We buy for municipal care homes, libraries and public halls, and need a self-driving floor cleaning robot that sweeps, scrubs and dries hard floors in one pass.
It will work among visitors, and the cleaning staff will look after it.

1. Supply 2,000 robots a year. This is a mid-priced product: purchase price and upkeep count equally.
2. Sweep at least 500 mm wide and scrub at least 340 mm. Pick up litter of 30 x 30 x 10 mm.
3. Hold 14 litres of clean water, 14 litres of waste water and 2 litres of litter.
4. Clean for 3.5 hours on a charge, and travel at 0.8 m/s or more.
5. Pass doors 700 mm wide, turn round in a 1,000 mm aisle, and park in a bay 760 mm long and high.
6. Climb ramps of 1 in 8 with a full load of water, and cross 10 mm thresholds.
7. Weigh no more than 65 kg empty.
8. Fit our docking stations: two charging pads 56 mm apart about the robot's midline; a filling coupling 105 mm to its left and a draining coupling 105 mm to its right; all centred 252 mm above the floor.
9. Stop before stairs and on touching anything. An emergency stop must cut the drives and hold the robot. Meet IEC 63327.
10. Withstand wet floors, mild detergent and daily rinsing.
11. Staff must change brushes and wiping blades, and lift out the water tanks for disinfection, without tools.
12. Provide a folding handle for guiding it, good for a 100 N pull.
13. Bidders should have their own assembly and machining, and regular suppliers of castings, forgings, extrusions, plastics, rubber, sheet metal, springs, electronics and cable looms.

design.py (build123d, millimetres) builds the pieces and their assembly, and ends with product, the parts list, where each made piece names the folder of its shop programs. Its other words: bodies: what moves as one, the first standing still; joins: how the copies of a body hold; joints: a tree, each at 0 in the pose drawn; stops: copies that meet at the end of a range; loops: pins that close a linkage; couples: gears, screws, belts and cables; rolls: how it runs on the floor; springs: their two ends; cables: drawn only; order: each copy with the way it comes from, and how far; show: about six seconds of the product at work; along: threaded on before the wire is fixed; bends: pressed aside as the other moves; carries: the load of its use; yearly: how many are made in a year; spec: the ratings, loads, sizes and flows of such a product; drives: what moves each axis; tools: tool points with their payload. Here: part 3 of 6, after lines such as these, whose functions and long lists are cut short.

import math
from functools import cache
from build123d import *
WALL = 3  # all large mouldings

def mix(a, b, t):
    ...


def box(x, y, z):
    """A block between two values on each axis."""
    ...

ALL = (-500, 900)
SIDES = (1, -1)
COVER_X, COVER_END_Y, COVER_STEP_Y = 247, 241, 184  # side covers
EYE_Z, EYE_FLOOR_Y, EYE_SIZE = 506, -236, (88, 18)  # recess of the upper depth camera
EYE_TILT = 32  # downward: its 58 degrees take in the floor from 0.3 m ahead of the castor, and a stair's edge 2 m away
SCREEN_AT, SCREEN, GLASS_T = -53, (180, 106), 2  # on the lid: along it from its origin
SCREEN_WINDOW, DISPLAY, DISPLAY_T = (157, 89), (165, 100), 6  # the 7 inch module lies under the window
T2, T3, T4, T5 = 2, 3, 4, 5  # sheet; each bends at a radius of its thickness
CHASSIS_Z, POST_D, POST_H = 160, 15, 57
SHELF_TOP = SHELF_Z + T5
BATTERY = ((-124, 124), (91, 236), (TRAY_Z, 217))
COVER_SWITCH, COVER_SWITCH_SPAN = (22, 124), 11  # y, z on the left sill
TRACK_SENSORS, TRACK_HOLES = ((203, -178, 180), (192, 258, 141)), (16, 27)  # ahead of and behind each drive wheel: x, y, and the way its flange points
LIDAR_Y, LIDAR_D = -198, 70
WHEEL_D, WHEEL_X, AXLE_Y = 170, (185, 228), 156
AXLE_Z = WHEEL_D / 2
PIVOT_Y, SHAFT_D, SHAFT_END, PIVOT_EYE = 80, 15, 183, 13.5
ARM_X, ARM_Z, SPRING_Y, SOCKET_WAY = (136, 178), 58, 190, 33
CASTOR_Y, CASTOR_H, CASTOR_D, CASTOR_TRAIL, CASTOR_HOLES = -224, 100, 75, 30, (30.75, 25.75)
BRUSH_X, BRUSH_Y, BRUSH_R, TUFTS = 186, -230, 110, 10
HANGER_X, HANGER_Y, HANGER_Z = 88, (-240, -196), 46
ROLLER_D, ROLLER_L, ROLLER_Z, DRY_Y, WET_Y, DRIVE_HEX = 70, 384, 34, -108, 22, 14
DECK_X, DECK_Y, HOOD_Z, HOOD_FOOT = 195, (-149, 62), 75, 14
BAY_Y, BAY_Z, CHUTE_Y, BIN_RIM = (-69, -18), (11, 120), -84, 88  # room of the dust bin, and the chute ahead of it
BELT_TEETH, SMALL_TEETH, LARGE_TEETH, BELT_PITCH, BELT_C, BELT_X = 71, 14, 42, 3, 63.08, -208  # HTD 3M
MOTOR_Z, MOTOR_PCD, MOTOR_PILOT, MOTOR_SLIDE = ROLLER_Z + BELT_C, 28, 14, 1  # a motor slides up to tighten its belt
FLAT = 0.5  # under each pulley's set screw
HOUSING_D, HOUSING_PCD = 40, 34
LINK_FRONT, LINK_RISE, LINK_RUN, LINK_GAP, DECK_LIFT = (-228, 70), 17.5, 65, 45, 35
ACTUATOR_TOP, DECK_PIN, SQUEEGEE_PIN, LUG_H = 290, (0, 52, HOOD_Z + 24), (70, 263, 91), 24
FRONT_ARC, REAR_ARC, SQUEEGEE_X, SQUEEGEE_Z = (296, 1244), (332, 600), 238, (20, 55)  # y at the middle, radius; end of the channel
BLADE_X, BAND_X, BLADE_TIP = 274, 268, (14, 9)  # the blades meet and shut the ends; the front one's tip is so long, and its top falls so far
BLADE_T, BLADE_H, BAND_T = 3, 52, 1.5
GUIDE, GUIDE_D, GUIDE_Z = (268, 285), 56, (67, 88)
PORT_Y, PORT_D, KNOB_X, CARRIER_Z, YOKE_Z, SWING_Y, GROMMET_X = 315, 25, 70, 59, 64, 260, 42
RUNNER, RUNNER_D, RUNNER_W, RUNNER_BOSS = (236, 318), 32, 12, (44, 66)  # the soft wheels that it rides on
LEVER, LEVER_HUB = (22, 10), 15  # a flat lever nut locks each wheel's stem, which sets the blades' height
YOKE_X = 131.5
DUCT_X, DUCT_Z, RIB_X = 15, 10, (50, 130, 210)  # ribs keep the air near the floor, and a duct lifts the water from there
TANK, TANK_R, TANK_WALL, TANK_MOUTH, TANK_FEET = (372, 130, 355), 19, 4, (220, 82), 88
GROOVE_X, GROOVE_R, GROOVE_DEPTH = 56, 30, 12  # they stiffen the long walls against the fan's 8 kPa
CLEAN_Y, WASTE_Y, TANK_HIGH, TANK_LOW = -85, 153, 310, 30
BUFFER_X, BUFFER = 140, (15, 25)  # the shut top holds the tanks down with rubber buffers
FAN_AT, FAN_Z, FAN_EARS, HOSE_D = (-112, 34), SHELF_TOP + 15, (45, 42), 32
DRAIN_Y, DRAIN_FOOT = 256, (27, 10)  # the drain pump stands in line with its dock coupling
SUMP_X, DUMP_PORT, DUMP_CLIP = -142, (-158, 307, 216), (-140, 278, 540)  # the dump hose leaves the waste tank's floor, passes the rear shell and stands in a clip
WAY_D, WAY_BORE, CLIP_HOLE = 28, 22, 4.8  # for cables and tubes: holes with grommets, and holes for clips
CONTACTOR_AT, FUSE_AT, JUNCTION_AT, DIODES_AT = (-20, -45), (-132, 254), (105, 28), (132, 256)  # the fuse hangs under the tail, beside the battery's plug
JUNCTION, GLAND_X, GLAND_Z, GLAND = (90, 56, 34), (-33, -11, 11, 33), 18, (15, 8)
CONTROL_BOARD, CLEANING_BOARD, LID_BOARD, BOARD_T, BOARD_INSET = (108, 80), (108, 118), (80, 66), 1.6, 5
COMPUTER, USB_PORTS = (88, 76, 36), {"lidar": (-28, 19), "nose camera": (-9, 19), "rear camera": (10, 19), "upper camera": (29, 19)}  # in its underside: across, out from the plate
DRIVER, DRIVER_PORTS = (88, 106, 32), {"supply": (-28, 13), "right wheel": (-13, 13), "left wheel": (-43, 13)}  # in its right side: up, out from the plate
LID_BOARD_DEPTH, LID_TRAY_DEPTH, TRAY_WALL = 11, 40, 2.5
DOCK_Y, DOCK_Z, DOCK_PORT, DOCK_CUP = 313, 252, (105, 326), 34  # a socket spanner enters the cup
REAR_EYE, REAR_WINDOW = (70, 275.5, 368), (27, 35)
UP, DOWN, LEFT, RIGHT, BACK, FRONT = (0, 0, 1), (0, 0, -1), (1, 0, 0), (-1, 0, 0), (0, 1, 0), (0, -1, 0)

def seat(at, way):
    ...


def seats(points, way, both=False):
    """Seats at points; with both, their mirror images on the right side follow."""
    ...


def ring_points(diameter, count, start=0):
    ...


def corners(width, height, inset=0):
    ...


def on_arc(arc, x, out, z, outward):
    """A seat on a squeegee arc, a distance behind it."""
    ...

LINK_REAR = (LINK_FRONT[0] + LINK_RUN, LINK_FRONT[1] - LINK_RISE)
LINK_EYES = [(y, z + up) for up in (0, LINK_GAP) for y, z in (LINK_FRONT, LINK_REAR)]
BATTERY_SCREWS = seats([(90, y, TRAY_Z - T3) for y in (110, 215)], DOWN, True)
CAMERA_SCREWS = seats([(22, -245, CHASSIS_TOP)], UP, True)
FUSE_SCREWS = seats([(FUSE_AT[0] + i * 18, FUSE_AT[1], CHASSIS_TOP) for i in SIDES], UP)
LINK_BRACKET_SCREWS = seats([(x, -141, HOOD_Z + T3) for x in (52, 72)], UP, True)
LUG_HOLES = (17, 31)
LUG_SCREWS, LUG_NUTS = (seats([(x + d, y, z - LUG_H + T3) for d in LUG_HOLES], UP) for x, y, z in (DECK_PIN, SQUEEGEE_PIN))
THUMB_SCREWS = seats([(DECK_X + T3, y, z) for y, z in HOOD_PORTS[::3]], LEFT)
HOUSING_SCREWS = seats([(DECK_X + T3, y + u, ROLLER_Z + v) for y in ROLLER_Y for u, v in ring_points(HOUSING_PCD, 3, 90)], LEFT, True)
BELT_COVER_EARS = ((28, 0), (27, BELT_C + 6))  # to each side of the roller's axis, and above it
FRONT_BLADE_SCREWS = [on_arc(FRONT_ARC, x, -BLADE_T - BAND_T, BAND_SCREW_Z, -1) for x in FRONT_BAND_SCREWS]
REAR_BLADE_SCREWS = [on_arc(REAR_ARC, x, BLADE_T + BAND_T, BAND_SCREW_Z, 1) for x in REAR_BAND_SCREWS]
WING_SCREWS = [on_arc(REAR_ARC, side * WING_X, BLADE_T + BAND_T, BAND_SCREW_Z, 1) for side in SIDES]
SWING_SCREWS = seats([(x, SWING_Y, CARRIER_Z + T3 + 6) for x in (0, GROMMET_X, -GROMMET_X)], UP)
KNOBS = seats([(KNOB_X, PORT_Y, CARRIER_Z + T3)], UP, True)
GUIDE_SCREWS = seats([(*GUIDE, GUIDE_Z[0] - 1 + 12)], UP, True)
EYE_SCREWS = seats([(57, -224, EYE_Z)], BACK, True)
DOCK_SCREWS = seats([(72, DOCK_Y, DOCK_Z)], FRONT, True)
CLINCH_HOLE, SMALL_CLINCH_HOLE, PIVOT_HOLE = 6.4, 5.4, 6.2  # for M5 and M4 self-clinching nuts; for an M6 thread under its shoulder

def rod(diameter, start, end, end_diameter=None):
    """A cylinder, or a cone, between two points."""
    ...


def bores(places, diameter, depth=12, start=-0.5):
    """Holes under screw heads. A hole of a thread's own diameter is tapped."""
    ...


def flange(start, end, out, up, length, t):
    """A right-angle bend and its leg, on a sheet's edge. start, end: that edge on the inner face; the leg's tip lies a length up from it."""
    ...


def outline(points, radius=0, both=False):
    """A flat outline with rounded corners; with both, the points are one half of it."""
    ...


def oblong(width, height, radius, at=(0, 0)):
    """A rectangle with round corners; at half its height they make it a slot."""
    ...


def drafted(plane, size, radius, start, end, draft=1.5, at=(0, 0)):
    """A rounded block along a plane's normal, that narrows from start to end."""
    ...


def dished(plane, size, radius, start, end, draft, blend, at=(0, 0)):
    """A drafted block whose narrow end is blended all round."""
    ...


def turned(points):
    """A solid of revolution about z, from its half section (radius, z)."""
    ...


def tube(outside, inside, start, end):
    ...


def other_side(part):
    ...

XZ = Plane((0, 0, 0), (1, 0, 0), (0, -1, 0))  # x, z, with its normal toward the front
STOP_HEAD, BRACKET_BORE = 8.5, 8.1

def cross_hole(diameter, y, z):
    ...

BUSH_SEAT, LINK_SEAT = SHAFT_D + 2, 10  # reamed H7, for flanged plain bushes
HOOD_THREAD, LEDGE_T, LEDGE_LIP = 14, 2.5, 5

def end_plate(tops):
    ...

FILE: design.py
def make_service_end():
    """An arch, through which the bin draws out. It comes off on two thumb screws when a roller is changed."""
    low, top = HOOD_Z + 1, BAY_Z[1] + T3
    with BuildPart() as plate:
        extrude(Plane.YZ.offset(DECK_X) * end_plate([(DECK_Y[1], low), (BAY_Y[1] + 26, low), (BAY_Y[1] + 6, top), (CHUTE_Y - 3, top), (CHUTE_Y - 8, low), (DECK_Y[0], low)]), amount=T3, dir=LEFT)
        with BuildSketch(Plane.YZ.offset(DECK_X)):
            add(outline([(BAY_Y[0], 0), (BAY_Y[1], 0), (BAY_Y[1], BIN_RIM + 1), (BAY_Y[0], BIN_RIM + 1)], 1))
        extrude(amount=T3, mode=Mode.SUBTRACT)
        add([*bores(THUMB_SCREWS, 5.5, 4), *bores(HOUSING_SCREWS, 3.4, 4)], mode=Mode.SUBTRACT)
    return plate.part


BEARING, BEARING_SPLIT = (12, 28, 8), 17.1  # 6001, and the outside of its inner ring
HOUSING_THREAD = 6


def bearing_housing(bearings):
    """z = 0 seats on the end plate, which shuts the bearings in."""
    depth, r = bearings * BEARING[2] + 0.1, BEARING[1] / 2
    with BuildPart() as housing:
        add(turned([(r + 0.5, 0), (HOUSING_D / 2, 0), (HOUSING_D / 2, depth + 2.9), (12, depth + 2.9), (12, depth), (r, depth), (r, 0.5)]))
        screws = seats([(x, y, 0) for x, y in ring_points(HOUSING_PCD, 3, 90)], DOWN)
        add([*bores(screws, 3, HOUSING_THREAD), *bores(screws, 2.5, HOUSING_THREAD + 2)], mode=Mode.SUBTRACT)
    return housing.part


def make_drive_housing():
    return bearing_housing(2)


def make_idle_housing():
    return bearing_housing(1)


SPINDLE_HEX, DRIVE_JOURNAL, DRIVE_FLAT, IDLE_JOURNAL, IDLE_GROOVE = 24, 42, 34, 11.5, 8.05


def spindle(journal, groove=None):
    """Hexagon bar; z = 0 is the shoulder that the bearings stand on."""
    r, corner = BEARING[0] / 2, DRIVE_HEX / 2 + 2
    notch = [(r, groove), (5, groove), (5, groove + 1.3), (r, groove + 1.3)] if groove else []
    with BuildPart() as part:
        with BuildSketch(Plane.XY.offset(-SPINDLE_HEX)):
            RegularPolygon(DRIVE_HEX / 2, 6, major_radius=False)
        extrude(amount=SPINDLE_HEX + journal)
        add(turned([(0, -SPINDLE_HEX), (corner - 2.5, -SPINDLE_HEX), (corner, 2.5 - SPINDLE_HEX), (corner, 0), (r, 0), *notch, (r, journal - 0.5), (r - 0.5, journal), (0, journal)]), mode=Mode.INTERSECT)
    return part.part


def make_drive_spindle():
    with BuildPart() as part:
        add(spindle(DRIVE_JOURNAL))
        add(box((BEARING[0] / 2 - FLAT, 10), ALL, (DRIVE_FLAT, DRIVE_JOURNAL)), mode=Mode.SUBTRACT)
    return part.part


def make_idle_spindle():
    return spindle(IDLE_JOURNAL, IDLE_GROOVE)


BELT_ROOM, BELT_COVER_H = (22.5, 18.6), 26


def belt_loop(low, high):
    """Round both pulleys, at a radius from each."""
    lean = math.asin((low - high) / BELT_C)
    a, b = (low * math.cos(lean), low * math.sin(lean)), (high * math.cos(lean), BELT_C + high * math.sin(lean))
    return Wire([Edge.make_line(a, b), Edge.make_three_point_arc(b, (0, BELT_C + high), (-b[0], b[1])), Edge.make_line((-b[0], b[1]), (-a[0], a[1])), Edge.make_three_point_arc((-a[0], a[1]), (0, -low), a)])


def make_belt_cover():
    """z = 0 seats on the drive plate, which shuts it all round; the roller's axis is the origin."""
    def pear(grow, height):
        solid = Solid.make_loft([Pos(0, 0, z) * belt_loop(*(r + more for r in BELT_ROOM)) for z, more in ((0, grow), (height, grow - 0.6))], ruled=True)
        return solid.fillet(grow + 0.9, solid.faces().sort_by(Axis.Z)[-1].edges())
    with BuildPart() as cover:
        add([pear(1.5, BELT_COVER_H), *(drafted(Plane.XY, (2 * u + 9, 10), 5, 0, 2, at=(0, v)) for u, v in BELT_COVER_EARS)])
        add(pear(-0.1, BELT_COVER_H - 1.6), mode=Mode.SUBTRACT)
        add([rod(3.4, (side * u, v, 0), (side * u, v, 2)) for u, v in BELT_COVER_EARS for side in SIDES], mode=Mode.SUBTRACT)
    return cover.part


BIN_WALL = 2
BIN_SIZE, BIN_AT = (2 * DECK_X + T3, BAY_Y[1] - BAY_Y[0] - 1), (T3 / 2 + 0.5, sum(BAY_Y) / 2)
BIN_GRIP = (COVER_X - WALL - 1.5, 36)  # its tip and width; the side cover keeps it in


def make_dust_bin():
    """A drawer, open only at the top: the dry roller throws the litter up the chute and over its rim. It holds 1.3 litres, level."""
    tip, width = BIN_GRIP
    with BuildPart() as bin_:
        add(dished(Plane.XY, BIN_SIZE, 5, BIN_RIM, BAY_Z[0], 1, 3, BIN_AT))
        add(drafted(Plane.XY, (2 * (tip - DECK_X), width), 8, BIN_RIM, BIN_RIM - 3, 0.7, (DECK_X, BIN_AT[1])))
        add(dished(Plane.XY, [side - 2 * BIN_WALL for side in BIN_SIZE], 5 - BIN_WALL, BIN_RIM, BAY_Z[0] + BIN_WALL, 1, 1, BIN_AT), mode=Mode.SUBTRACT)
        add(drafted(Plane.XY, (26, width - 12), 8, BIN_RIM - 3, BIN_RIM, 0.7, (tip - 19, BIN_AT[1])), mode=Mode.SUBTRACT)  # finger hole
    return bin_.part


def bin_lip_section():
    """A rubber ramp from the floor, round the front edge of the hood's ledge."""
    y, z, top = BAY_Y[0] - LEDGE_T, BAY_Z[0] - LEDGE_T, BAY_Z[0] + LEDGE_LIP
    return [(y - 15, 0.6), (y - 12, 0.6), (y - 1, z - 2), (y + 9, z - 2), (y + 9, z), (y, z), (y, top), (y - 1.5, top), (y - 2.5, z + 1)]


BIN_LIP_X = DECK_X - 2


def make_bin_lip():
    with BuildPart() as lip:
        with BuildSketch(Plane.YZ):
            add(outline(bin_lip_section()))
        extrude(amount=BIN_LIP_X, both=True)
    return lip.part


LINK_L = math.hypot(LINK_RUN, LINK_RISE)


def make_deck_link():
    with BuildPart() as link:
        with BuildSketch():
            with Locations((LINK_L / 2, 0)):
                SlotCenterToCenter(LINK_L, 18)
            with Locations((0, 0), (LINK_L, 0)):
                Circle(LINK_SEAT / 2, mode=Mode.SUBTRACT)
        extrude(amount=T3)
    return link.part


@cache
def make_left_link_bracket():
    y, z = LINK_REAR
    foot, root = (DECK_Y[0], DECK_Y[0] + 20), HOOD_Z + 2 * T3
    with BuildPart() as bracket:
        with BuildSketch(Plane.YZ.offset(HANGER_X)):
            add(outline([(y - 10, z - 10), (y + 10, z - 10), (y + 10, root), (foot[1], root), (foot[1], root + 12), (y + 10, z + LINK_GAP + 10), (y - 10, z + LINK_GAP + 10)]))
        extrude(amount=T3)
        add(flange((HANGER_X, foot[0], root), (HANGER_X, foot[1], root), DOWN, RIGHT, 44, T3))
        add([*bores(LINK_BRACKET_SCREWS, 5.5, 4), *(cross_hole(PIVOT_HOLE, y, z) for y, z in LINK_EYES[1::2])], mode=Mode.SUBTRACT)
    return bracket.part


def make_right_link_bracket():
    return other_side(make_left_link_bracket())


PIN_D = 6


def make_lift_lug():
    """The origin is the actuator's pin."""
    root = 2 * T3 - LUG_H
    with BuildPart() as lug:
        with BuildSketch(Plane.YZ.offset(-T3 / 2)):
            add(outline([(10, root), (10, 4), (6, 8)], both=True))
            Circle(PIN_D / 2 + 0.1, mode=Mode.SUBTRACT)
        extrude(amount=T3)
        add(flange((T3 / 2, -10, root), (T3 / 2, 10, root), DOWN, LEFT, 37, T3))
        add([rod(5.5, (x, 0, -LUG_H), (x, 0, root)) for x in LUG_HOLES], mode=Mode.SUBTRACT)
    return lug.part


def make_lift_mast():
    """A portal on the shelf that an actuator hangs from."""
    root = SHELF_TOP + 2 * T3
    with BuildPart() as mast:
        with BuildSketch(Plane.YZ.offset(-T3 / 2)):
            add(outline([(0, ACTUATOR_TOP - 9), (21, ACTUATOR_TOP - 9), (21, root), (35, root), (35, ACTUATOR_TOP - 4), (12, ACTUATOR_TOP + 14), (0, ACTUATOR_TOP + 14)][1:-1], both=True))
            with Locations((0, ACTUATOR_TOP)):
                Circle(PIN_D / 2 + 0.1, mode=Mode.SUBTRACT)
        extrude(amount=T3)
        add([flange((T3 / 2, j * 21, root), (T3 / 2, j * 35, root), DOWN, LEFT, 26, T3) for j in SIDES])
        add([rod(5.5, (19, j * 28, SHELF_TOP), (19, j * 28, root)) for j in SIDES], mode=Mode.SUBTRACT)
    return mast.part


# ================================================================ side brush
HUB_Z, HUB_D = (25, 45), 52

def make_brush_hub():
    low, high = HUB_Z
    with BuildPart() as hub:  # a dished disc on the motor's flatted shaft; the bristle ring lies under its rim
        add(turned([(0, low), (6.4, low), (6.5, low + 10), (HUB_D / 2 - 12.4, low + 10), (HUB_D / 2 - 12.2, low + 2), (HUB_D / 2 - 10, low + 2), (HUB_D / 2 - 9.9, low + 8), (HUB_D / 2, low + 8),
                    (HUB_D / 2 - 0.1, low + 10.5), (HUB_D / 2 - 12, low + 12.5), (6.5, low + 12.5), (6.3, high), (0, high)]))
        add([rod(8.05, (0, 0, low + 3), (0, 0, high), 8.5) & Pos(3.03, 0, low + 3) * Rot(0, 0.6, 0) * box((-9, 0), ALL, ALL), rod(4.5, (0, 0, low), (0, 0, low + 3))], mode=Mode.SUBTRACT)
    return hub.part


# ================================================================ squeegee
def arc_points(arc, out, half):
    """Ends and middle of a squeegee arc that lies a distance behind the given one."""
    y, radius = arc
    return [(x, y - radius + math.sqrt((radius + out) ** 2 - x * x)) for x in (-half, 0, half)]


def squeegee_plan(inset):
    front, rear = arc_points(FRONT_ARC, inset, SQUEEGEE_X - inset), arc_points(REAR_ARC, -inset, SQUEEGEE_X - inset)[::-1]
    return Wire([Edge.make_three_point_arc(*front), Edge.make_line(front[2], rear[0]), Edge.make_three_point_arc(*rear), Edge.make_line(rear[2], front[0])])


BLADE_SCREWS = FRONT_BLADE_SCREWS + REAR_BLADE_SCREWS + WING_SCREWS
PORT_TOP = 82


RUNNER_SEATS = seats([(*RUNNER, RUNNER_BOSS[1])], UP, True)


def cored_holes():
    """Tapered leads for the M6 threads of the knobs, the guide rollers and the wheels' stems."""
    return [place * rod(4.8, (0, 0, -under), (0, 0, -under - depth), 4) for places, under, depth in ((KNOBS, T3, 16), (GUIDE_SCREWS, 12, 14), (RUNNER_SEATS, 0, 14)) for place in places]


def squeegee_wing():
    """The roof runs on over the blades' ends, and flares back to carry the guide roller and the wheel."""
    (x, y), front, rear = RUNNER, lambda x: arc_points(FRONT_ARC, 0, x)[2], lambda x: arc_points(REAR_ARC, -2, x)[2]
    return outline([front(SQUEEGEE_X - 16), front(BLADE_X + 3), (GUIDE[0] + 9, GUIDE[1] + 3), (x + 6, y + 9), (x - 8, y + 9), (x - 14, y - 19), rear(SQUEEGEE_X - 34)], 3)


@cache
def squeegee_casting():
    low, high = SQUEEGEE_Z
    with BuildPart() as frame:
        add(Solid.make_loft([Pos(0, 0, z) * squeegee_plan(inset) for z, inset in ((low, 0.3), (BLADE_H, -0.3), (high, -0.1))], ruled=True))
        add(Solid.make_loft([Pos(0, 0, low) * squeegee_plan(2.6), Pos(0, 0, BLADE_H) * squeegee_plan(3.2)], ruled=True), mode=Mode.SUBTRACT)
        fillet(frame.faces().filter_by(Axis.Z).sort_by(Axis.Z)[1].edges(), 1)
        wing = Solid.extrude(Plane.XY.offset(BLADE_H) * squeegee_wing(), (0, 0, high - BLADE_H))
        add([wing, other_side(wing)])
        for place in BLADE_SCREWS:  # a rib behind each band screw
            x, y, _ = (place * Pos(0, 0, -BLADE_T - BAND_T - 4.6)).position
            add(rod(6.6, (x, y, low + 10), (x, y, high - 2), 7.4))
        for x in (side * x for x in (DUCT_X, *RIB_X) for side in SIDES):
            front, rear = (arc_points(arc, 0, x)[0][1] for arc in (FRONT_ARC, REAR_ARC))
            add(drafted(Plane.XY, (3, rear - front - 2), 1, high - 2, DUCT_Z if abs(x) == DUCT_X else low + 1, 0.8, (x, (front + rear) / 2)))
        for side in SIDES:
            add([rod(13, (side * KNOB_X, PORT_Y, high - 1), (side * KNOB_X, PORT_Y, CARRIER_Z), 12.8), rod(11, (side * KNOB_X, PORT_Y, high - 12), (side * KNOB_X, PORT_Y, high - 1), 11.4)])
            add([rod(13, (side * GUIDE[0], GUIDE[1], high - 1), (side * GUIDE[0], GUIDE[1], GUIDE_Z[0] - 1), 12.6)])
            add([rod(13, (side * RUNNER[0], RUNNER[1], high - 1), (side * RUNNER[0], RUNNER[1], z), 12.6) for z in RUNNER_BOSS])
        add(rod(HOSE_D + 0.5, (0, PORT_Y, high - 1), (0, PORT_Y, PORT_TOP), HOSE_D - 0.5))  # taper spigot for the cuff of a suction hose 32
        add(rod(PORT_D + 1, (0, PORT_Y, high - 4), (0, PORT_Y, PORT_TOP), PORT_D), mode=Mode.SUBTRACT)
        add(cored_holes(), mode=Mode.SUBTRACT)
    return frame.part


def make_squeegee_frame():
    with BuildPart() as frame:
        add(squeegee_casting())
        add([*bores(BLADE_SCREWS, 4, 14), *bores(KNOBS + GUIDE_SCREWS + RUNNER_SEATS, 6, 30)], mode=Mode.SUBTRACT)
    return frame.part


def curved_strip(arc, out, t, half, heights, tail, tip=None):
    """A strip along a squeegee arc. Each end runs on straight for a tail; a tip then turns forward, and its top falls."""
    turn, bend_r = math.radians(14), 15
    span = math.asin(half / (arc[1] + out))
    faces, corners_off = [], []
    for offset in (out, out + t):
        r = arc[1] + offset
        end, normal = Vector(r * math.sin(span), arc[0] - arc[1] + r * math.cos(span)), Vector(math.sin(span), math.cos(span))
        along = Vector(normal.Y, -normal.X)
        edges = [Edge.make_line(end, end + along * tail)]
        if tip:
            small, onward = bend_r + offset - out, Vector(math.cos(span + turn), -math.sin(span + turn))
            centre = end + along * tail - normal * small
            a, b, c = (centre + Vector(math.sin(span + turn * k), math.cos(span + turn * k)) * small for k in (0, 0.5, 1))
            edges += [Edge.make_three_point_arc(a, b, c), Edge.make_line(c, c + onward * tip[0])]
            side = Plane(c + (0, 0, heights[1]), onward, onward.cross(Vector(UP)))
            corners_off = [Solid.extrude(side.offset(-1) * outline([(1, 0), (tip[0], -tip[1]), (tip[0], 0)]), side.z_dir * (t + 2))]
        faces.append((Edge.make_three_point_arc(end, (0, arc[0] + offset), (-end.X, end.Y)), edges))
    right = [*faces[0][1], *faces[1][1], Edge.make_line(faces[0][1][-1] @ 1, faces[1][1][-1] @ 1)]
    face = Face(Wire([faces[0][0], faces[1][0], *right, *(other_side(edge) for edge in right)]))
    strip = Solid.extrude(Pos(0, 0, heights[0]) * face, (0, 0, heights[1] - heights[0]))
    return strip - [*corners_off, *map(other_side, corners_off)] if tip else strip


def make_front_blade():
    with BuildPart() as blade:
        add(curved_strip(FRONT_ARC, -BLADE_T, BLADE_T, BLADE_X + 2, (0, BLADE_H), 6, BLADE_TIP))
        add([*bores(FRONT_BLADE_SCREWS, 4.5, 6), *bores([on_arc(FRONT_ARC, x, -4, 1, -1) for x in range(-260, 261, 65)], 8, 6)], mode=Mode.SUBTRACT)  # notches let the water in
    return blade.part


def make_rear_blade():
    with BuildPart() as blade:
        add(curved_strip(REAR_ARC, 0, BLADE_T, BLADE_X - 8.5, (0, BLADE_H), 10))
        add(bores(REAR_BLADE_SCREWS + WING_SCREWS, 4.5, 6), mode=Mode.SUBTRACT)
    return blade.part


def make_front_band():
    with BuildPart() as band:
        add(curved_strip(FRONT_ARC, -BLADE_T - BAND_T, BAND_T, BAND_X - 9, (SQUEEGEE_Z[0] - 2, SQUEEGEE_Z[1]), 10))
        add(bores(FRONT_BLADE_SCREWS, 4.5, 3), mode=Mode.SUBTRACT)
    return band.part


def make_rear_band():
    with BuildPart() as band:
        add(curved_strip(REAR_ARC, BLADE_T, BAND_T, BAND_X - 14, (SQUEEGEE_Z[0] + 2, BLADE_H - 1), 10))
        add(bores(REAR_BLADE_SCREWS + WING_SCREWS, 4.5, 3), mode=Mode.SUBTRACT)
    return band.part


def make_lever_nut():
    length, width = LEVER
    with BuildPart() as lever:
        with BuildSketch():
            add(oblong(length, width, 2.5, (length / 2, 0)))
            Circle(LEVER_HUB / 2)
            Circle(3, mode=Mode.SUBTRACT)
        extrude(amount=T5)
    return lever.part


GUIDE_H = GUIDE_Z[1] - GUIDE_Z[0]
GUIDE_CAP_D = 47


def make_guide_roller():
    r, h, seat_r = GUIDE_D / 2, GUIDE_H, GUIDE_CAP_D / 2
    with BuildPart() as roller:
        with BuildSketch(Plane.XZ):
            with BuildLine():
                RadiusArc((r - 6, 0), (r, 8), -8.4)
                Line((r, 8), (r - 0.1, h - 7))
                RadiusArc((r - 0.1, h - 7), (seat_r + 0.8, h), -8)
                Polyline((seat_r + 0.8, h), (seat_r - 0.35, h), (seat_r - 0.35, h - 0.6), (seat_r + 0.1, h - 0.7), (seat_r + 0.1, h - 1.4), (seat_r - 0.9, h - 1.4), (seat_r - 1.05, 6), (r - 8, 3), (7.2, 3), (7, 10.7), (4.12, 10.7), (4.06, -0.9), (7, -0.9), (7.1, 0), (r - 6, 0))
            make_face()
        revolve(axis=Axis.Z)
    return roller.part


def make_guide_cap():
    r = GUIDE_CAP_D / 2
    with BuildPart() as cap:  # its bead snaps under the roller's lip
        add(turned([(2, 0.6), (r - 1.2, 0.6), (r - 0.35, 0), (r - 0.35, -0.65), (r + 0.08, -0.7), (r + 0.05, -1.2), (r - 0.15, -1.4), (2, -1.4)]))
    return cap.part


def make_squeegee_carrier():
    with BuildPart() as carrier:
        with BuildSketch(Plane.XY.offset(CARRIER_Z)):
            add(outline([(GROMMET_X + 20, SWING_Y - 13), (KNOB_X + 26, 286), (KNOB_X + 16, PORT_Y + 12), (KNOB_X - 16, PORT_Y + 12), (KNOB_X - 34, 288)], 4, both=True))
            add([oblong(6.6, 26, 3.3, (side * KNOB_X, PORT_Y + 9.5)) for side in SIDES], mode=Mode.SUBTRACT)  # open slots: the squeegee slides off when the knobs are slackened
        extrude(amount=T3)
        add(bores(SWING_SCREWS, PIVOT_HOLE, 10), mode=Mode.SUBTRACT)
    return carrier.part


GROMMET_SEAT = 20.2


def make_squeegee_yoke():
    floor, span = YOKE_Z + T3, (SWING_Y - 18, SWING_Y + 18)
    with BuildPart() as yoke:
        add(box((T3 - YOKE_X, YOKE_X - T3), span, (YOKE_Z, floor)))
        for side in SIDES:
            add(flange((side * (YOKE_X - T3), span[0], floor), (side * (YOKE_X - T3), span[1], floor), (side, 0, 0), UP, T3 + 4, T3))
            with BuildSketch(Plane.YZ.offset(side * YOKE_X)):
                add(outline([(span[0], floor + T3), (span[1], floor + T3), (span[1], AXLE_Z), (span[0], AXLE_Z + 12), (PIVOT_Y, AXLE_Z + PIVOT_EYE), (PIVOT_Y, AXLE_Z - PIVOT_EYE), (PIVOT_Y + 30, AXLE_Z - 9), (span[0], AXLE_Z - 9)]))
                with Locations((PIVOT_Y, AXLE_Z)):
                    Circle(PIVOT_EYE)
            extrude(amount=side * T3)
        add([cross_hole(BUSH_SEAT, PIVOT_Y, AXLE_Z), *bores(SWING_SCREWS[:1], LINK_SEAT, 5), *bores(SWING_SCREWS[1:], GROMMET_SEAT, 5), *bores(LUG_NUTS, 5, 7)], mode=Mode.SUBTRACT)
    return yoke.part


# ================================================================ tanks
TANK_DRAFT = 3  # each side, over half the height
TUBE_PORT, SWITCH_PORT, HOSE_PORT = (12, 8), (20, 16), (38, HOSE_D)  # hole and bore of the top-hat grommets
# A port: x, z, the wall that it is in (1 rear, -1 front, 0 floor) and its hole
CLEAN_PORTS = {"outlet": (-14, TANK_LOW, 1, TUBE_PORT[0]), "fill": (100, TANK_HIGH, 1, TUBE_PORT[0]), "vent": (16, TANK_HIGH + 8, 1, TUBE_PORT[0]), "level": (135, TANK_HIGH - 2, 1, SWITCH_PORT[0])}
WASTE_PORTS = {"drain": (-DOCK_PORT[0], DOCK_Z - SHELF_TOP, 1, SWITCH_PORT[0]), "dump": (SUMP_X, 0, 0, HOSE_PORT[0]), "inlet": (0, TANK_HIGH + 2, 1, HOSE_PORT[0]),
               "fan": (FAN_AT[0], TANK_HIGH + 2, -1, HOSE_PORT[0]), "level": (-148, 246, -1, SWITCH_PORT[0])}


def tank_groove(x, side, wall):
    """An upright groove that follows a long wall's draft."""
    middle, height = TANK[1] / 2 + GROOVE_R - GROOVE_DEPTH, TANK[2]
    circles = [Wire.make_circle(GROOVE_R + wall, Plane((x, side * (middle - TANK_DRAFT * abs(2 * z / height - 1)), z), (0, side, 0), UP)) for z in (-10, height / 2, height + 10)]
    return Solid.make_loft(circles, ruled=True)


@cache
def tank_body(wall):
    (width, depth, height), r = TANK, TANK_R - wall
    rows = [(wall, TANK_DRAFT * (1 - 2 * wall / height)), (height / 2, 0), (height - wall, TANK_DRAFT * (1 - 2 * wall / height))]
    with BuildPart() as body:
        add(Solid.make_loft([(Plane.XY.offset(z) * oblong(width - 2 * (wall + less), depth - 2 * (wall + less), r + 6 - less)).outer_wire() for z, less in rows], ruled=True))
        fillet([*body.faces().sort_by(Axis.Z)[0].edges(), *body.faces().sort_by(Axis.Z)[-1].edges()], r)
        add([tank_groove(i * GROOVE_X, side, wall) for i in SIDES for side in SIDES], mode=Mode.SUBTRACT)
        fillet([edge for edge in body.edges(Select.NEW) if edge.geom_type != GeomType.CIRCLE or abs(edge.center().Z - height / 2) > 1], 10 - wall)
        add([rod(2 * (17 - wall * 0.414), (side * TANK_FEET, 0, wall - 5), (side * TANK_FEET, 0, wall + 1), 2 * (23 - wall * 0.414)) for side in SIDES])  # feet that stand in the shelf
    return body.part


def port_seat(port):
    x, z, wall, _ = port
    if not wall:
        return Plane((x, 0, z), RIGHT, DOWN).location
    return Plane((x, wall * (TANK[1] / 2 - TANK_DRAFT * abs(2 * z / TANK[2] - 1)), z), (1, 0, 0), (0, wall, 0)).location


def tank(ports):
    """14 litres to the brim. The clean tank's switch ends the filling at 12.6; the waste tank's stops the work at 10, when the float ball beside it is still 28 below its seat."""
    with BuildPart() as part:
        add(tank_body(0))
        add(tank_body(TANK_WALL), mode=Mode.SUBTRACT)
        with BuildSketch(Plane.XY.offset(TANK[2])):
            SlotOverall(*TANK_MOUTH)
        extrude(amount=-2 * TANK_WALL, mode=Mode.SUBTRACT)
        add([hole for port in ports.values() for hole in bores([port_seat(port)], port[3], 8, -3)], mode=Mode.SUBTRACT)
    return part.part


def make_clean_tank():
    return tank(CLEAN_PORTS)


def make_waste_tank():
    return tank(WASTE_PORTS)


GASKET_T, PLUG_DEPTH = 4, 22
PLUG = [side - 1.4 * GASKET_T for side in TANK_MOUTH]  # the mouth squeezes the foam round it by 30%


def make_tank_cover():
    """A dished plug with a grip along it; z = 0 lies on the tank."""
    (length, width), wall = PLUG, TRAY_WALL
    with BuildPart() as cover:
        add(drafted(Plane.XY, (length + 22, width + 22), width / 2 + 11, 0, wall, 2))
        add(dished(Plane.XY, PLUG, width / 2, 0, -PLUG_DEPTH, 2, 1.5 * wall))
        add(dished(Plane.XY, (length - 2 * wall, width - 2 * wall), width / 2 - wall, wall, wall - PLUG_DEPTH, 2, wall / 2), mode=Mode.SUBTRACT)
        add(drafted(Plane.XY, (110, 2.6), 1.3, wall - PLUG_DEPTH, 0, 1))
        fillet([edge for edge in cover.edges() if abs(edge.center().Z - wall + PLUG_DEPTH) < 0.01 and abs(edge.center().Y) < 2 and abs(edge.center().X) < 60], 0.8)
    return cover.part


def make_tank_gasket():
    with BuildPart() as gasket:
        with BuildSketch():
            SlotOverall(*(side + 2 * GASKET_T for side in PLUG))
            SlotOverall(*(side - 0.2 for side in PLUG), mode=Mode.SUBTRACT)
        extrude(amount=GASKET_T)
    return gasket.part


# ================================================================ boards
def bare_board(size, hole=3.2):
    with BuildPart() as board:
        with BuildSketch():
            RectangleRounded(*size, 3)
            with Locations(*corners(*size, BOARD_INSET)):
                Circle(hole / 2, mode=Mode.SUBTRACT)
        extrude(amount=BOARD_T)
    return board.part


def make_control_board():
    return bare_board(CONTROL_BOARD)


def make_cleaning_board():
    return bare_board(CLEANING_BOARD)


def make_lid_board():
    return bare_board(LID_BOARD)


# ================================================================ standard parts
def solid_of(*parts, less=()):
    with BuildPart() as part:
        add(list(parts))
        if less:
            add(list(less), mode=Mode.SUBTRACT)
    return part.part


def hexagon(across_flats, start, end):
    return Solid.extrude(Plane.XY.offset(start) * outline(ring_points(across_flats / math.cos(math.pi / 6), 6)), (0, 0, end - start))


def upright(diameter, start, end, x=0, y=0):
    return rod(diameter, (x, y, start), (x, y, end))


def block(size, radius, start, end, at=(0, 0)):
    return Solid.extrude(Plane.XY.offset(start) * oblong(*size, radius, at), (0, 0, end - start))


HEADS = {2.9: (5.5, 2.4, 2), 3: (5.6, 2.4, 2), 4: (7.6, 2.2, 2.5), 4.2: (8, 3.4, 2.5), 5: (9.5, 2.75, 3), 6: (10.5, 3.3, 4)}  # diameter, height, drive


@cache
def make_screw(d, length):
    head, height, drive = HEADS[d]
    return solid_of(turned([(0, -length), (d / 2 - 0.4, -length), (d / 2, 0.4 - length), (d / 2, 0), (head / 2, 0), (head / 2, height * 0.3), (head * 0.4, height * 0.7), (head * 0.27, height), (0, height)]),
                    less=[hexagon(drive, height * 0.45, height)])


@cache
def make_shoulder_screw(shoulder, thread):
    """Shoulder 8, thread M6; z = 0 under the head."""
    return solid_of(turned([(0, -shoulder - thread), (3, -shoulder - thread), (3, -shoulder), (3.98, -shoulder), (3.98, 0), (6.5, 0), (6.5, 5), (6, 5.5), (0, 5.5)]), less=[hexagon(4, 2.5, 5.5)])


def make_deck_screw():
    return solid_of(upright(5, -12, 0), upright(10, 0, 7.5), upright(20, 7.5, 11.5))


def make_flat_thumb_screw():
    return solid_of(upright(4, -12, 0), upright(16, 0, 3.5))


def make_wing_screw():
    wings = Solid.extrude(XZ.offset(-1.5) * outline([(3, 2), (13, 9), (14, 22), (8, 22), (3, 11)], 1.5, both=True), (0, -3, 0))
    return solid_of(upright(4, -12, 0), rod(11, (0, 0, 0), (0, 0, 11), 8), wings)


def make_star_knob():
    return solid_of(upright(6, -15, 0), upright(14, 0, 12), upright(30, 12, 24), less=[upright(10, 11, 25, x, y) for x, y in ring_points(34, 5)])


@cache
def make_nut(d, across_flats, height):
    return solid_of(hexagon(across_flats, 0, height), less=[upright(d, 0, height)])


@cache
def make_lock_nut(d):
    across_flats, hexagon_h, height = {5: (8, 4.7, 6.2), 6: (10, 5.2, 7)}[d]
    return solid_of(hexagon(across_flats, 0, hexagon_h), upright(across_flats - 0.6, hexagon_h, height), less=[upright(d, 0, height)])


@cache
def make_clinch_nut(d, body, hole):
    return solid_of(tube(body, d, 0, 2), tube(hole, d, -0.9, 0))


def make_e_clip(groove, outside, t):
    """DIN 6799; it opens toward +x."""
    return solid_of(tube(outside, groove, 0, t), less=[box((0, outside), (-0.42 * groove, 0.42 * groove), ALL), box((outside * 0.45, outside), ALL, ALL)])


def make_bearing_inner():
    bore, width, r = BEARING[0] / 2, BEARING[2], BEARING_SPLIT / 2
    return solid_of(turned([(bore, 0), (r, 0), (r, 2), (r - 0.8, width / 2), (r, width - 2), (r, width), (bore, width)]))


def make_bearing_outer():
    """With its balls and seals."""
    outside, width, r = BEARING[1] / 2, BEARING[2], BEARING_SPLIT / 2 + 0.06
    return solid_of(turned([(outside, 0), (r, 0), (r, 2), (r - 0.8, width / 2), (r, width - 2), (r, width), (outside, width)]))


PIN_GRIP = 16.3


def make_clevis_pin():
    r = PIN_D / 2 - 0.02
    with BuildPart() as pin:  # the groove takes a DIN 6799 clip, size 5
        add(turned([(0, 2), (4.5, 2), (5, 1.5), (5, 0), (r, 0), (r, -PIN_GRIP), (2.5, -PIN_GRIP), (2.5, -PIN_GRIP - 0.9), (r, -PIN_GRIP - 0.9), (r, -PIN_GRIP - 2.2), (r - 0.5, -PIN_GRIP - 2.7), (0, -PIN_GRIP - 2.7)]))
    return pin.part


def make_set_screw():
    return solid_of(upright(4, -5, 0), less=[hexagon(2, -2, 0)])


@cache
def make_ring(outside, inside, height):
    return solid_of(tube(outside, inside, 0, height))


@cache
def make_disc(diameter, height):
    return solid_of(upright(diameter, 0, height))


@cache
def make_bush(bore, length):
    """Flanged polymer bush; z = 0 under the flange."""
    return solid_of(tube(bore + 2, bore + 0.06, -length, 0), tube(bore + 7, bore + 0.06, 0, 1))


# ================================================================ bought units
def make_hub_stator():
    """The axle with its wound stator of 27 teeth and both bearings; z = 0 is the shoulder that seats on the arm."""
    teeth = [Rot(0, 0, 360 * k / 27) * box((34, 56), (-3.6, 3.6), (16, 40)) for k in range(27)]
    return solid_of(upright(16, -15, 0) & box(ALL, (-6.5, 6.5), ALL), upright(20, 0, 47), upright(35, 8, 14), upright(35, 42, 47), upright(72, 18, 38), *teeth, less=[upright(8, -15, 20)])


def make_hub_rotor():
    """The rim with its magnet ring and covers."""
    low, high = WHEEL_X[0] - ARM_X[1], WHEEL_X[1] - ARM_X[1]
    return solid_of(turned([(10.1, low), (66, low), (66, high - 1), (62, high), (0, high), (0, 47.2), (17.55, 47.2), (17.55, 42), (21, 42), (22, 46), (61, 46), (61, 41), (57, 41), (57, 15), (61, 15), (61, 11), (22, 11), (21, 14), (17.55, 14), (17.55, 7.9), (10.1, 7.9)]))


def make_tyre():
    low, high = WHEEL_X[0] - ARM_X[1], WHEEL_X[1] - ARM_X[1]
    with BuildPart() as tyre:
        add(tube(WHEEL_D, 132, low, high - 1))
        fillet(tyre.edges().filter_by(GeomType.CIRCLE).group_by(SortBy.RADIUS)[-1], 10)
    return tyre.part


def make_castor_plate():
    return solid_of(block((77, 67), 6, -2.5, 0), upright(44, -11.5, -2.5), upright(12, -16, -11.5), upright(20, -18, -14.2), less=[upright(6.6, -3, 0, x, y) for x, y in corners(*(2 * v for v in CASTOR_HOLES))])


def make_castor_fork():
    axle = (CASTOR_TRAIL, CASTOR_D / 2 - CASTOR_H)
    legs = [Solid.extrude(Plane.YZ.offset(x) * outline([(-18, -11.6), (axle[0] - 9, axle[1] - 9), (axle[0] + 11, axle[1] - 9), (26, -11.6)]), (2.5, 0, 0)) for x in (-18.5, 16)]
    return solid_of(box((-18.5, 18.5), (-18, 26), (-14.1, -11.6)), *legs, rod(8, (-21, *axle), (21, *axle)), less=[upright(12.1, -15, -11)])


def make_castor_wheel():
    with BuildPart() as wheel:
        add(tube(CASTOR_D, 8.1, -12.5, 12.5))
        fillet(wheel.edges().filter_by(GeomType.CIRCLE).group_by(SortBy.RADIUS)[-1], 5)
        add(tube(20, 8.1, -15.9, 15.9))
    return wheel.part


def motor_case(diameter, length, pilot, shaft, start):
    """z = 0 is the face that bolts on; the shaft points to -z."""
    return solid_of(upright(diameter, 0, length), upright(pilot, -2, 0), less=[upright(shaft + 0.1, -2, 20), upright(20.2, 20, length - 8), *(upright(3, 0, 7, x, y) for x, y in ring_points(MOTOR_PCD, 4, start))])


BRUSH_MOTOR_L, DRY_MOTOR_L, WET_MOTOR_L = 80, 76, 106
BRUSH_SHAFT = HANGER_Z + T3 - HUB_Z[0] - 3


def make_brush_motor_shaft():
    return solid_of(upright(8, -BRUSH_SHAFT, 21), upright(20, 20.1, BRUSH_MOTOR_L - 8.1), less=[box((3, 5), ALL, (-BRUSH_SHAFT, -3)), upright(4, -BRUSH_SHAFT, 12 - BRUSH_SHAFT)])


def make_roller_motor_rotor(length):
    return solid_of(upright(6, -26, 21), upright(20, 20.1, length - 8.1), less=[box((-4, FLAT - 3), ALL, (-26, -11))])


def make_bristle_ring():
    """Long and short tufts in turn, in a ring that lies under the hub's rim."""
    low, r = HUB_Z[0] + 2, HUB_D / 2
    tufts = []
    for k in range(2 * TUFTS):
        end, tip = ((BRUSH_R, 0.6), (BRUSH_R - 46, 3))[k % 2]
        tufts.append(Rot(0, 0, 15 + 180 * k / TUFTS) * rod(3.4, (r - 4, 0, low + 3), (end, 0, tip), 1.1))
    return solid_of(tube(HUB_D, HUB_D - 19.6, low - 1, low + 6), *tufts)


def make_brush_roller(rows):
    """A tufted core with a hexagon socket at each end. Each row of tufts is a strip, as short as the floor presses it."""
    half = ROLLER_L / 2
    strips = [Rot(0, 0, 360 * k / rows) * box((22, ROLLER_D / 2 - 1.2), (-2, 2), (-half, half)) for k in range(rows)]
    ends = [seat((0, 0, -side * half), (0, 0, side)) * tool for side, deep in ((1, 16.5), (-1, 8.5)) for tool in (upright(HOUSING_D + 2, 0, deep), hexagon(DRIVE_HEX + 0.2, 0, deep + SPINDLE_HEX - 3.3))]
    return solid_of(upright(47, -half, half), *strips, less=ends)


def pitch_radius(teeth):
    return teeth * BELT_PITCH / (2 * math.pi)


BELT_LAND, BELT_BACK, BELT_W = 0.4, 0.8, 9


def make_pulley(teeth, bore, hub, nose=0):
    """The belt runs about z = 0, on the teeth's tips; the hub has the set screw. The pulley with a nose has no flanges, so that the belt slides on."""
    r = pitch_radius(teeth) - BELT_LAND
    grooves = [upright(1.7, -5.5 - bool(nose), 5.5 + bool(nose), x, y) for x, y in ring_points(2 * r - 0.5, teeth)]
    ends = [upright(bore + 4, -nose, -6.5)] if nose else [upright(2 * r + 5, -6.5, -5.5), upright(2 * r + 5, 5.5, 6.5)]
    return solid_of(upright(2 * r, -6.5, 6.5), upright(hub, 6.5, 13), *ends, less=[*grooves, upright(bore, -20, 20), rod(4, (0, 0, 9.8), (hub, 0, 9.8))])


def make_belt():
    back, land = (belt_loop(pitch_radius(LARGE_TEETH) + out, pitch_radius(SMALL_TEETH) + out) for out in (BELT_BACK, -BELT_LAND))
    return solid_of(Solid.extrude(Pos(0, 0, -BELT_W / 2) * Face(back, [land]), (0, 0, BELT_W)))


def clevis(start, end, slit):
    return upright(16, start, end) - box((-T3 / 2 - 0.2, T3 / 2 + 0.2), ALL, slit) - cross_hole(PIN_D + 0.05, 0, 0)


def make_actuator_body():
    """The origin is its upper pin; the motor lies beside the tube."""
    return solid_of(clevis(-14, 8, (-11, 8)), block((70, 36), 12, -44, -14, (-17, 0)), upright(24, -128, -44), upright(30, -100, -44, -35), less=[upright(16.1, -128, -44)])


def make_actuator_rod():
    """The origin is its lower pin."""
    return solid_of(clevis(-8, 104, (-8, 20)))


RUNNER_STEM = RUNNER_BOSS[1] + T5 + 1


def make_runner_fork():
    """A fixed castor's fork and stem; z = 0 is the floor."""
    half, axle = RUNNER_W / 2 + 1, RUNNER_D / 2
    legs = [Solid.extrude(Plane.YZ.offset(x) * outline([(4, axle - 5), (8, RUNNER_D + 3)], both=True), (2, 0, 0)) for x in (-half - 2, half)]
    return solid_of(*legs, box((-half - 2, half + 2), (-8, 8), (RUNNER_D + 2, RUNNER_D + 5)), rod(6, (-half - 2, 0, axle), (half + 2, 0, axle)), upright(6, RUNNER_D + 5, RUNNER_STEM))


def make_runner_wheel():
    with BuildPart() as wheel:
        add(tube(RUNNER_D, 6.1, -RUNNER_W / 2, RUNNER_W / 2))
        fillet(wheel.edges().filter_by(GeomType.CIRCLE).group_by(SortBy.RADIUS)[-1], 4)
        add(tube(12, 6.1, -RUNNER_W / 2 - 0.9, RUNNER_W / 2 + 0.9))
    return wheel.part


def make_grommet():
    return solid_of(turned([(4, -5.8), (12, -5.8), (12, -4), (GROMMET_SEAT / 2, -4), (GROMMET_SEAT / 2, -1), (12, -1), (12, -0.1), (4, -0.1)]))


@cache
def make_way_grommet(t):
    """For a sheet that lies on z = 0."""
    r, rim = WAY_D / 2, WAY_D / 2 + 3
    return solid_of(turned([(WAY_BORE / 2, -2), (r, -2), (r + 1, 0), (r, 0), (r, t), (rim, t), (rim, t + 2), (WAY_BORE / 2, t + 2)]))


CLIP_OUT = 3


def make_cable_clip(t, bore):
    """z = 0 seats on the sheet, and the slit stem snaps behind it; the cable runs along y."""
    r = CLIP_HOLE / 2
    stem = turned([(0, -t - 3), (r - 0.6, -t - 3), (r + 0.35, -t - 0.6), (r + 0.35, -t - 0.1), (r - 0.1, -t - 0.1), (r - 0.1, 0), (5.5, 0), (5.5, 2), (0, 2)])
    out = CLIP_OUT + bore / 2
    return solid_of(stem, rod(bore + 2.4, (0, -2.3, out), (0, 2.3, out)), less=[rod(bore, (0, -3, out), (0, 3, out)), box((-1, 1), (-3, 3), (-t - 3, 1))])


def make_tank_buffer():
    return solid_of(upright(BUFFER[0], 0, BUFFER[1]), upright(4, -10, 0))


def make_battery():
    return solid_of(box(*BATTERY), less=bores(BATTERY_SCREWS, 5, 13))


def make_footed_unit(size, height, span, hole=4.5, axis_d=0):
    """A unit on two feet along x; with an axis, its body is a lying cylinder beside a square head."""
    body = [block(size, 4, 0, height)] if not axis_d else [box((-size[0] / 2, -size[0] / 8), (-size[1] / 2, size[1] / 2), (0, height)), rod(axis_d, (-size[0] / 8, 0, height / 2), (size[0] / 2, 0, height / 2))]
    return solid_of(*body, block((2 * span + 10, 16), 4, 0, 3), less=[upright(hole, 0, 3, side * span) for side in SIDES])


def make_flanged_unit(size, height, holes, fins=0):
    """An electronic unit in an aluminium case, on a base plate with four holes."""
    grooves = [box((x - 1.5, x + 1.5), ALL, (height - 10, height)) for x in (mix(-size[0] / 2 + 6, size[0] / 2 - 6, k / max(fins - 1, 1)) for k in range(fins))]
    return solid_of(block(size, 3, 0, height), block((holes[0] + 9, holes[1] + 9), 3, 0, 3), less=[*grooves, *(upright(4.5, 0, 3, x, y) for x, y in corners(*holes))])


def make_fuse_holder():
    """It hangs under the chassis on two threaded inserts; its cap pulls off downward."""
    return solid_of(block((50, 22), 4, CHASSIS_Z - 26, CHASSIS_Z, FUSE_AT), less=bores(FUSE_SCREWS, 4, 11))


def make_computer():
    sockets = [box((x - 6.5, x + 6.5), (-COMPUTER[1], 9 - COMPUTER[1] / 2), (out - 3, out + 3)) for x, out in USB_PORTS.values()]  # USB A
    return solid_of(make_flanged_unit(COMPUTER[:2], COMPUTER[2], (100, 70), 11), less=sockets)


def make_wheel_driver():
    sockets = [rod(13, (-DRIVER[0] / 2, up, out), (8 - DRIVER[0] / 2, up, out)) for up, out in DRIVER_PORTS.values()]
    return solid_of(make_flanged_unit(DRIVER[:2], DRIVER[2], (100, 100), 11), less=sockets)


def make_junction_box():
    """For the heavy leads only: they pass its glands, and their ring terminals are screwed down from above before the shelf goes on."""
    half = JUNCTION[1] / 2 + GLAND[1]
    return solid_of(make_footed_unit(JUNCTION[:2], JUNCTION[2], 52, 3.4), *(rod(GLAND[0], (x, -half, GLAND_Z), (x, half, GLAND_Z)) for x in GLAND_X))


def make_drain_pump():
    """z = 0 stands on the shelf; the water runs straight through it along y."""
    z, (x, y) = DOCK_Z - SHELF_TOP, DRAIN_FOOT
    return solid_of(rod(36, (0, -16, z), (0, 16, z)), rod(16, (0, -22, z), (0, 24, z)), block((24, 32), 3, 0, z - 12), block((x + 12, 32), 3, 0, 3, (x / 2, 0)),
                    less=[rod(13, (0, -22, z), (0, 24, z)), *(upright(4.5, 0, 3, x, j * y) for j in SIDES)])


def make_lidar():
    return solid_of(upright(LIDAR_D, 0, 20), upright(LIDAR_D - 6, 20, 42), rod(LIDAR_D - 6, (0, 0, 42), (0, 0, 46), LIDAR_D - 14), less=[upright(3, 0, 7, x, y) for x, y in corners(40, 40)])


def make_depth_camera():
    """Hangs under the chassis; its lenses look through the nose's window."""
    with BuildPart() as camera:
        with BuildSketch(Plane.YZ):
            add(outline([(-239, CHASSIS_Z), (-256, CHASSIS_Z), (-283, 138), (-280, 132), (-239, 132)]))
        extrude(amount=44, both=True)
        add(bores(CAMERA_SCREWS, 3, 10), mode=Mode.SUBTRACT)
    return camera.part


def make_eye_camera():
    """Its lenses lie in the shell's window and look down at the floor ahead."""
    tilt = math.radians(EYE_TILT)
    lens = Plane((0, EYE_FLOOR_Y + 2.4, EYE_Z + 1), LEFT, (0, -math.cos(tilt), -math.sin(tilt)))
    return solid_of(drafted(lens, (90, 22), 5, -8, -28, 0), drafted(lens, (EYE_SIZE[0] - 10, 7.6), 2.5, 0, -8, 0), drafted(XZ, (124, 10), 5, 226, 224, 0, (0, EYE_Z)), less=bores(EYE_SCREWS, 3.2, 3))


def make_wall_sensor():
    """z = 0, its glass, seats behind the frame."""
    return solid_of(block((21, 30), 3, -12, 0))


def make_rear_camera():
    """z = 0 seats behind the wall."""
    return solid_of(block((30, 38), 3, -18, 0), block((REAR_WINDOW[0] - 0.6, REAR_WINDOW[1] - 0.6), 2, 0, WALL))


def make_latch_barrel():
    """The hatch's push latch, 0.1 tight in a hole of 10; z = 0 is the plate's face."""
    return solid_of(upright(10.1, -20, 0), upright(12.5, 0, 0.6), less=[upright(6.7, -18, 1)])


def make_cliff_sensor():
    """z = 0 seats on the castor bracket; its head looks down ahead of the castor."""
    return solid_of(block((56, 16), 2, 0, 3, (0, 0)), block((24, 24), 2, 0, 14, (-26, 0)), less=[upright(3.4, 0, 3, x) for x in (2, 18)])


def make_track_sensor():
    """z = 0 seats under the chassis; its head looks down at a drive wheel's track."""
    return solid_of(block((40, 12), 2, 0, 3, (12, 0)), block((16, 16), 2, 0, 12), less=[upright(3.4, 0, 3, x) for x in TRACK_HOLES])


def make_cover_switch():
    return solid_of(block((2 * COVER_SWITCH_SPAN + 8, 10), 2, 0, 3), block((14, 10), 2, 0, 7), less=[upright(3.4, 0, 3, side * COVER_SWITCH_SPAN) for side in SIDES])


def make_dock_contacts():
    face = -DOCK_Y - 17
    return solid_of(drafted(XZ, (118, 26), 5, -DOCK_Y, face, 0, (0, DOCK_Z)), drafted(XZ, (154, 10), 5, -DOCK_Y, -DOCK_Y - 2, 0, (0, DOCK_Z)),
                    *(drafted(XZ, (40, 16), 3, face, face - 2, 0, (side * 28, DOCK_Z)) for side in SIDES), less=bores(DOCK_SCREWS, 3.2, 3))


SEAL_FLANGE = 1.5


@cache
def make_tank_grommet(hole, bore):
    """A top-hat grommet, 3% tight outside and inside; z = 0 is the outside of the wall."""
    r, outside, inside, behind = hole / 2, hole * 0.515, bore * 0.485, -TANK_WALL - 0.2
    return solid_of(turned([(inside, SEAL_FLANGE), (r + 3, SEAL_FLANGE), (r + 3, 0.2), (outside, 0.2), (outside, behind), (r + 0.9, behind), (r, behind - 1.4), (inside, behind - 1.4)]))


def make_fitting(outside, bore):
    return solid_of(tube(outside, bore, -16, 14), tube(outside + 6, bore, SEAL_FLANGE, 3.5))


def make_strainer():
    """It pushes on the clean tank's outlet, outside; its bowl stands toward -y, and a hand reaches it between the tanks."""
    at = lambda y: (0, y, 24)
    return solid_of(upright(12, 5, 24), rod(26, at(12), at(-45)), rod(8, at(-45), at(-57)), less=[upright(TUBE_PORT[1] - PUSH_FIT, 5, 14), upright(5, 14, 24), rod(22, at(10), at(-43)), rod(5, at(-43), at(-57))])


def make_dock_coupling(tail, bore):
    """A spanner holds its hexagon while the nut is tightened."""
    return solid_of(upright(tail, -34, -22), upright(20, -22, 0), hexagon(27, 0, 4), less=[upright(bore, -34, -10), rod(max(bore, 10), (0, 0, -10), (0, 0, 4), 17)])


def make_float_switch():
    return solid_of(upright(SWITCH_PORT[1], -14, SEAL_FLANGE), upright(22, SEAL_FLANGE, 4), upright(8, 4, 12), upright(15, -55, -14))


ELBOW_OUT, SHORT_ELBOW_OUT = 34, 24

PUSH_FIT = 0.08  # cage, basket, strainer and filter are so much tighter than their spigots


def make_elbow(out=ELBOW_OUT, radius=18):
    """A hose elbow on a tank wall, z = 0; its mouth stands a distance out and turns toward +y."""
    def run(diameter):
        path = Wire([Edge.make_line((0, 0, -14), (0, 0, out - radius)), Edge.make_tangent_arc((0, 0, out - radius), UP, (0, radius, out)), Edge.make_line((0, radius, out), (0, radius + 14, out))])
        return Solid.sweep(Face(Wire.make_circle(diameter / 2, Plane.XY.offset(-14))), path)
    return solid_of(run(HOSE_D), less=[run(HOSE_D - 5)])


def make_float_cage():
    """Slips over the fan elbow inside the tank; the ball rises onto the seat and shuts the fan off."""
    windows = [Rot(0, 0, 90 * k + 45) * box((10, 30), (-8, 8), (-72, -24)) for k in range(4)]
    body = turned([(0, 20), (21, 20), (21, -80), (0, -80), (0, -78), (19, -78), (19, -16.5), (11, -16.5), (11, -14.5), (19, -14.5), (19, 18), (0, 18)])
    socket = rod(HOSE_D + 4, (0, 0, 0), (0, -30, 0)) - upright(40, -20, 20)
    return solid_of(body, socket, less=[*windows, rod(HOSE_D - PUSH_FIT, (0, -22, 0), (0, -33, 0)), rod(HOSE_D - 5, (0, 0, 0), (0, -23, 0))])


def make_debris_basket():
    """Slips over the inlet inside the tank, breaks the jet and keeps hair and grit; its mesh is left out."""
    windows = [Rot(0, 0, 60 * k) * box((20, 40), (-10, 10), (-115, -26)) for k in range(6)]
    socket = rod(HOSE_D + 4, (0, 0, 0), (0, 35, 0)) - upright(58, -20, 20)
    return solid_of(turned([(30, 19), (30, -125), (0, -125), (0, -123), (28, -123), (28, 19)]), socket, less=[*windows, rod(HOSE_D - PUSH_FIT, (0, 0, 0), (0, 36, 0))])


FILTER_H, FILTER_OFFSET = 90, 22


def make_air_filter():
    """z = 0 slips over the fan's inlet; its pleated cartridge is left out."""
    return solid_of(upright(HOSE_D + 5, 0, 15), upright(88, 15, FILTER_H), upright(HOSE_D, FILTER_H, FILTER_H + 20, 0, FILTER_OFFSET),
                    less=[upright(HOSE_D - PUSH_FIT, 0, 15), upright(HOSE_D - 5, 15, 18), upright(84, 17, FILTER_H - 2), upright(HOSE_D - 5, FILTER_H - 3, FILTER_H + 20, 0, FILTER_OFFSET)])


CUFF_D, CUFF_OUT = 38, 27


def make_dump_cuff():
    """The dump hose's end, with its screw cap, above the highest water level."""
    return solid_of(upright(CUFF_D, -40, 8), upright(CUFF_D + 6, 8, 30), less=[upright(HOSE_D - 5, -40, 27)])


def make_hose_clip():
    """Its back lies on y = 0."""
    return solid_of(box((-9, 9), (0, 10), (-8, 8)), upright(CUFF_D + 5, -8, 8, 0, CUFF_OUT),
                    less=[upright(CUFF_D, -8, 8, 0, CUFF_OUT), box((-16, 16), (CUFF_OUT, 60), ALL), rod(4.6, (0, 0, 0), (0, 3, 0)), rod(10, (0, 3, 0), (0, 14, 0))])


def make_float_ball():
    with BuildPart() as ball:
        Sphere(17.5)
    return ball.part


FAN_H = 82


def make_fan_case():
    return solid_of(upright(100, 0, FAN_H), upright(HOSE_D, FAN_H, FAN_H + 20), *(block((2 * FAN_EARS[0] + 14, 14), 7, 0, 3, (0, j * FAN_EARS[1])) for j in SIDES),
                    less=[upright(HOSE_D - 5, 60, FAN_H + 20), upright(94, 52, FAN_H - 3), upright(24.2, 8, 52), *(upright(12, 0, 52, x, y) for x, y in ring_points(54, 8)), *(upright(4.5, 0, 3, x, y) for x, y in corners(*(2 * v for v in FAN_EARS)))])


def make_fan_impeller():
    return solid_of(upright(24, 8.1, 56), upright(86, 54, 57), *(Rot(0, 0, 40 * k) * box((15, 42), (-0.6, 0.6), (57, FAN_H - 6)) for k in range(9)))


def make_rubber_mount():
    return solid_of(upright(15, 0, FAN_Z - SHELF_TOP), upright(4, -10, 0), less=[upright(4, FAN_Z - SHELF_TOP - 7, FAN_Z - SHELF_TOP)])


def make_nozzle():
    return solid_of(upright(6, -11, 0), upright(10, 0, 2), upright(7.6, 2, 10), rod(4, (-12, 0, 6), (12, 0, 6)), less=[upright(0.5, -11, -10), upright(2, -10, 6), rod(2.4, (-12, 0, 6), (12, 0, 6))])


def make_barb_cap():
    return solid_of(upright(6, -6, 1.5), less=[upright(3.95, -6, 0)])


def make_panel_part(hole, depth, head, height):
    """A switch or socket for a round hole; z = 0 is the panel's face."""
    return solid_of(upright(hole, -depth, 0), upright(head, 0, height))


def make_stop_button():
    with BuildPart() as button:
        add(turned([(0, 1), (10, 1), (10, 7), (14.5, 7), (14.5, 17), (0, 17)]))
        fillet(button.edges().filter_by(GeomType.CIRCLE).sort_by(Axis.Z)[-1], 4)
        add(upright(16, -26, 1))
    return button.part


def make_mode_button():
    return solid_of(upright(19, -28, 0), turned([(0, 0), (12, 0), (12, 3), (10.5, 5), (8.4, 5), (8.4, 4), (7, 4), (7, 5), (0, 5)]))


def make_display():
    return solid_of(block(DISPLAY, 1, -DISPLAY_T, 0))


def make_screen_glass():
    return solid_of(block(SCREEN, 3.5, 0, GLASS_T - 0.4))


def make_stop_screw():
    return solid_of(upright(5, -6, 0), upright(STOP_HEAD, 0, 5), less=[hexagon(4, 2.5, 5)])


# The handle's bolts: shoulder screws to ISO 7379
HANDLE_BOLT_D = 8  # shoulder diameter, h8
HANDLE_BOLT_L = 10  # shoulder length, +0.25 / 0
HANDLE_BOLT_M = 6  # thread, major diameter
HANDLE_BOLT_PITCH = 1  # thread pitch
HANDLE_BOLT_B = 11  # thread length below the shoulder, neck included
HANDLE_BOLT_NECK = 4.58  # neck diameter between thread and shoulder
HANDLE_BOLT_NECKW = 2.6  # neck length, without thread
HANDLE_BOLT_RELIEF = 2  # grinding relief under the head, where the shoulder doesn't guide
HANDLE_BOLT_HEAD = 13  # head diameter
HANDLE_BOLT_K = 5.5  # head height
HANDLE_BOLT_HEX = 4  # hexagon socket, across flats
HANDLE_BOLT_SOCKET = 3.3  # socket depth
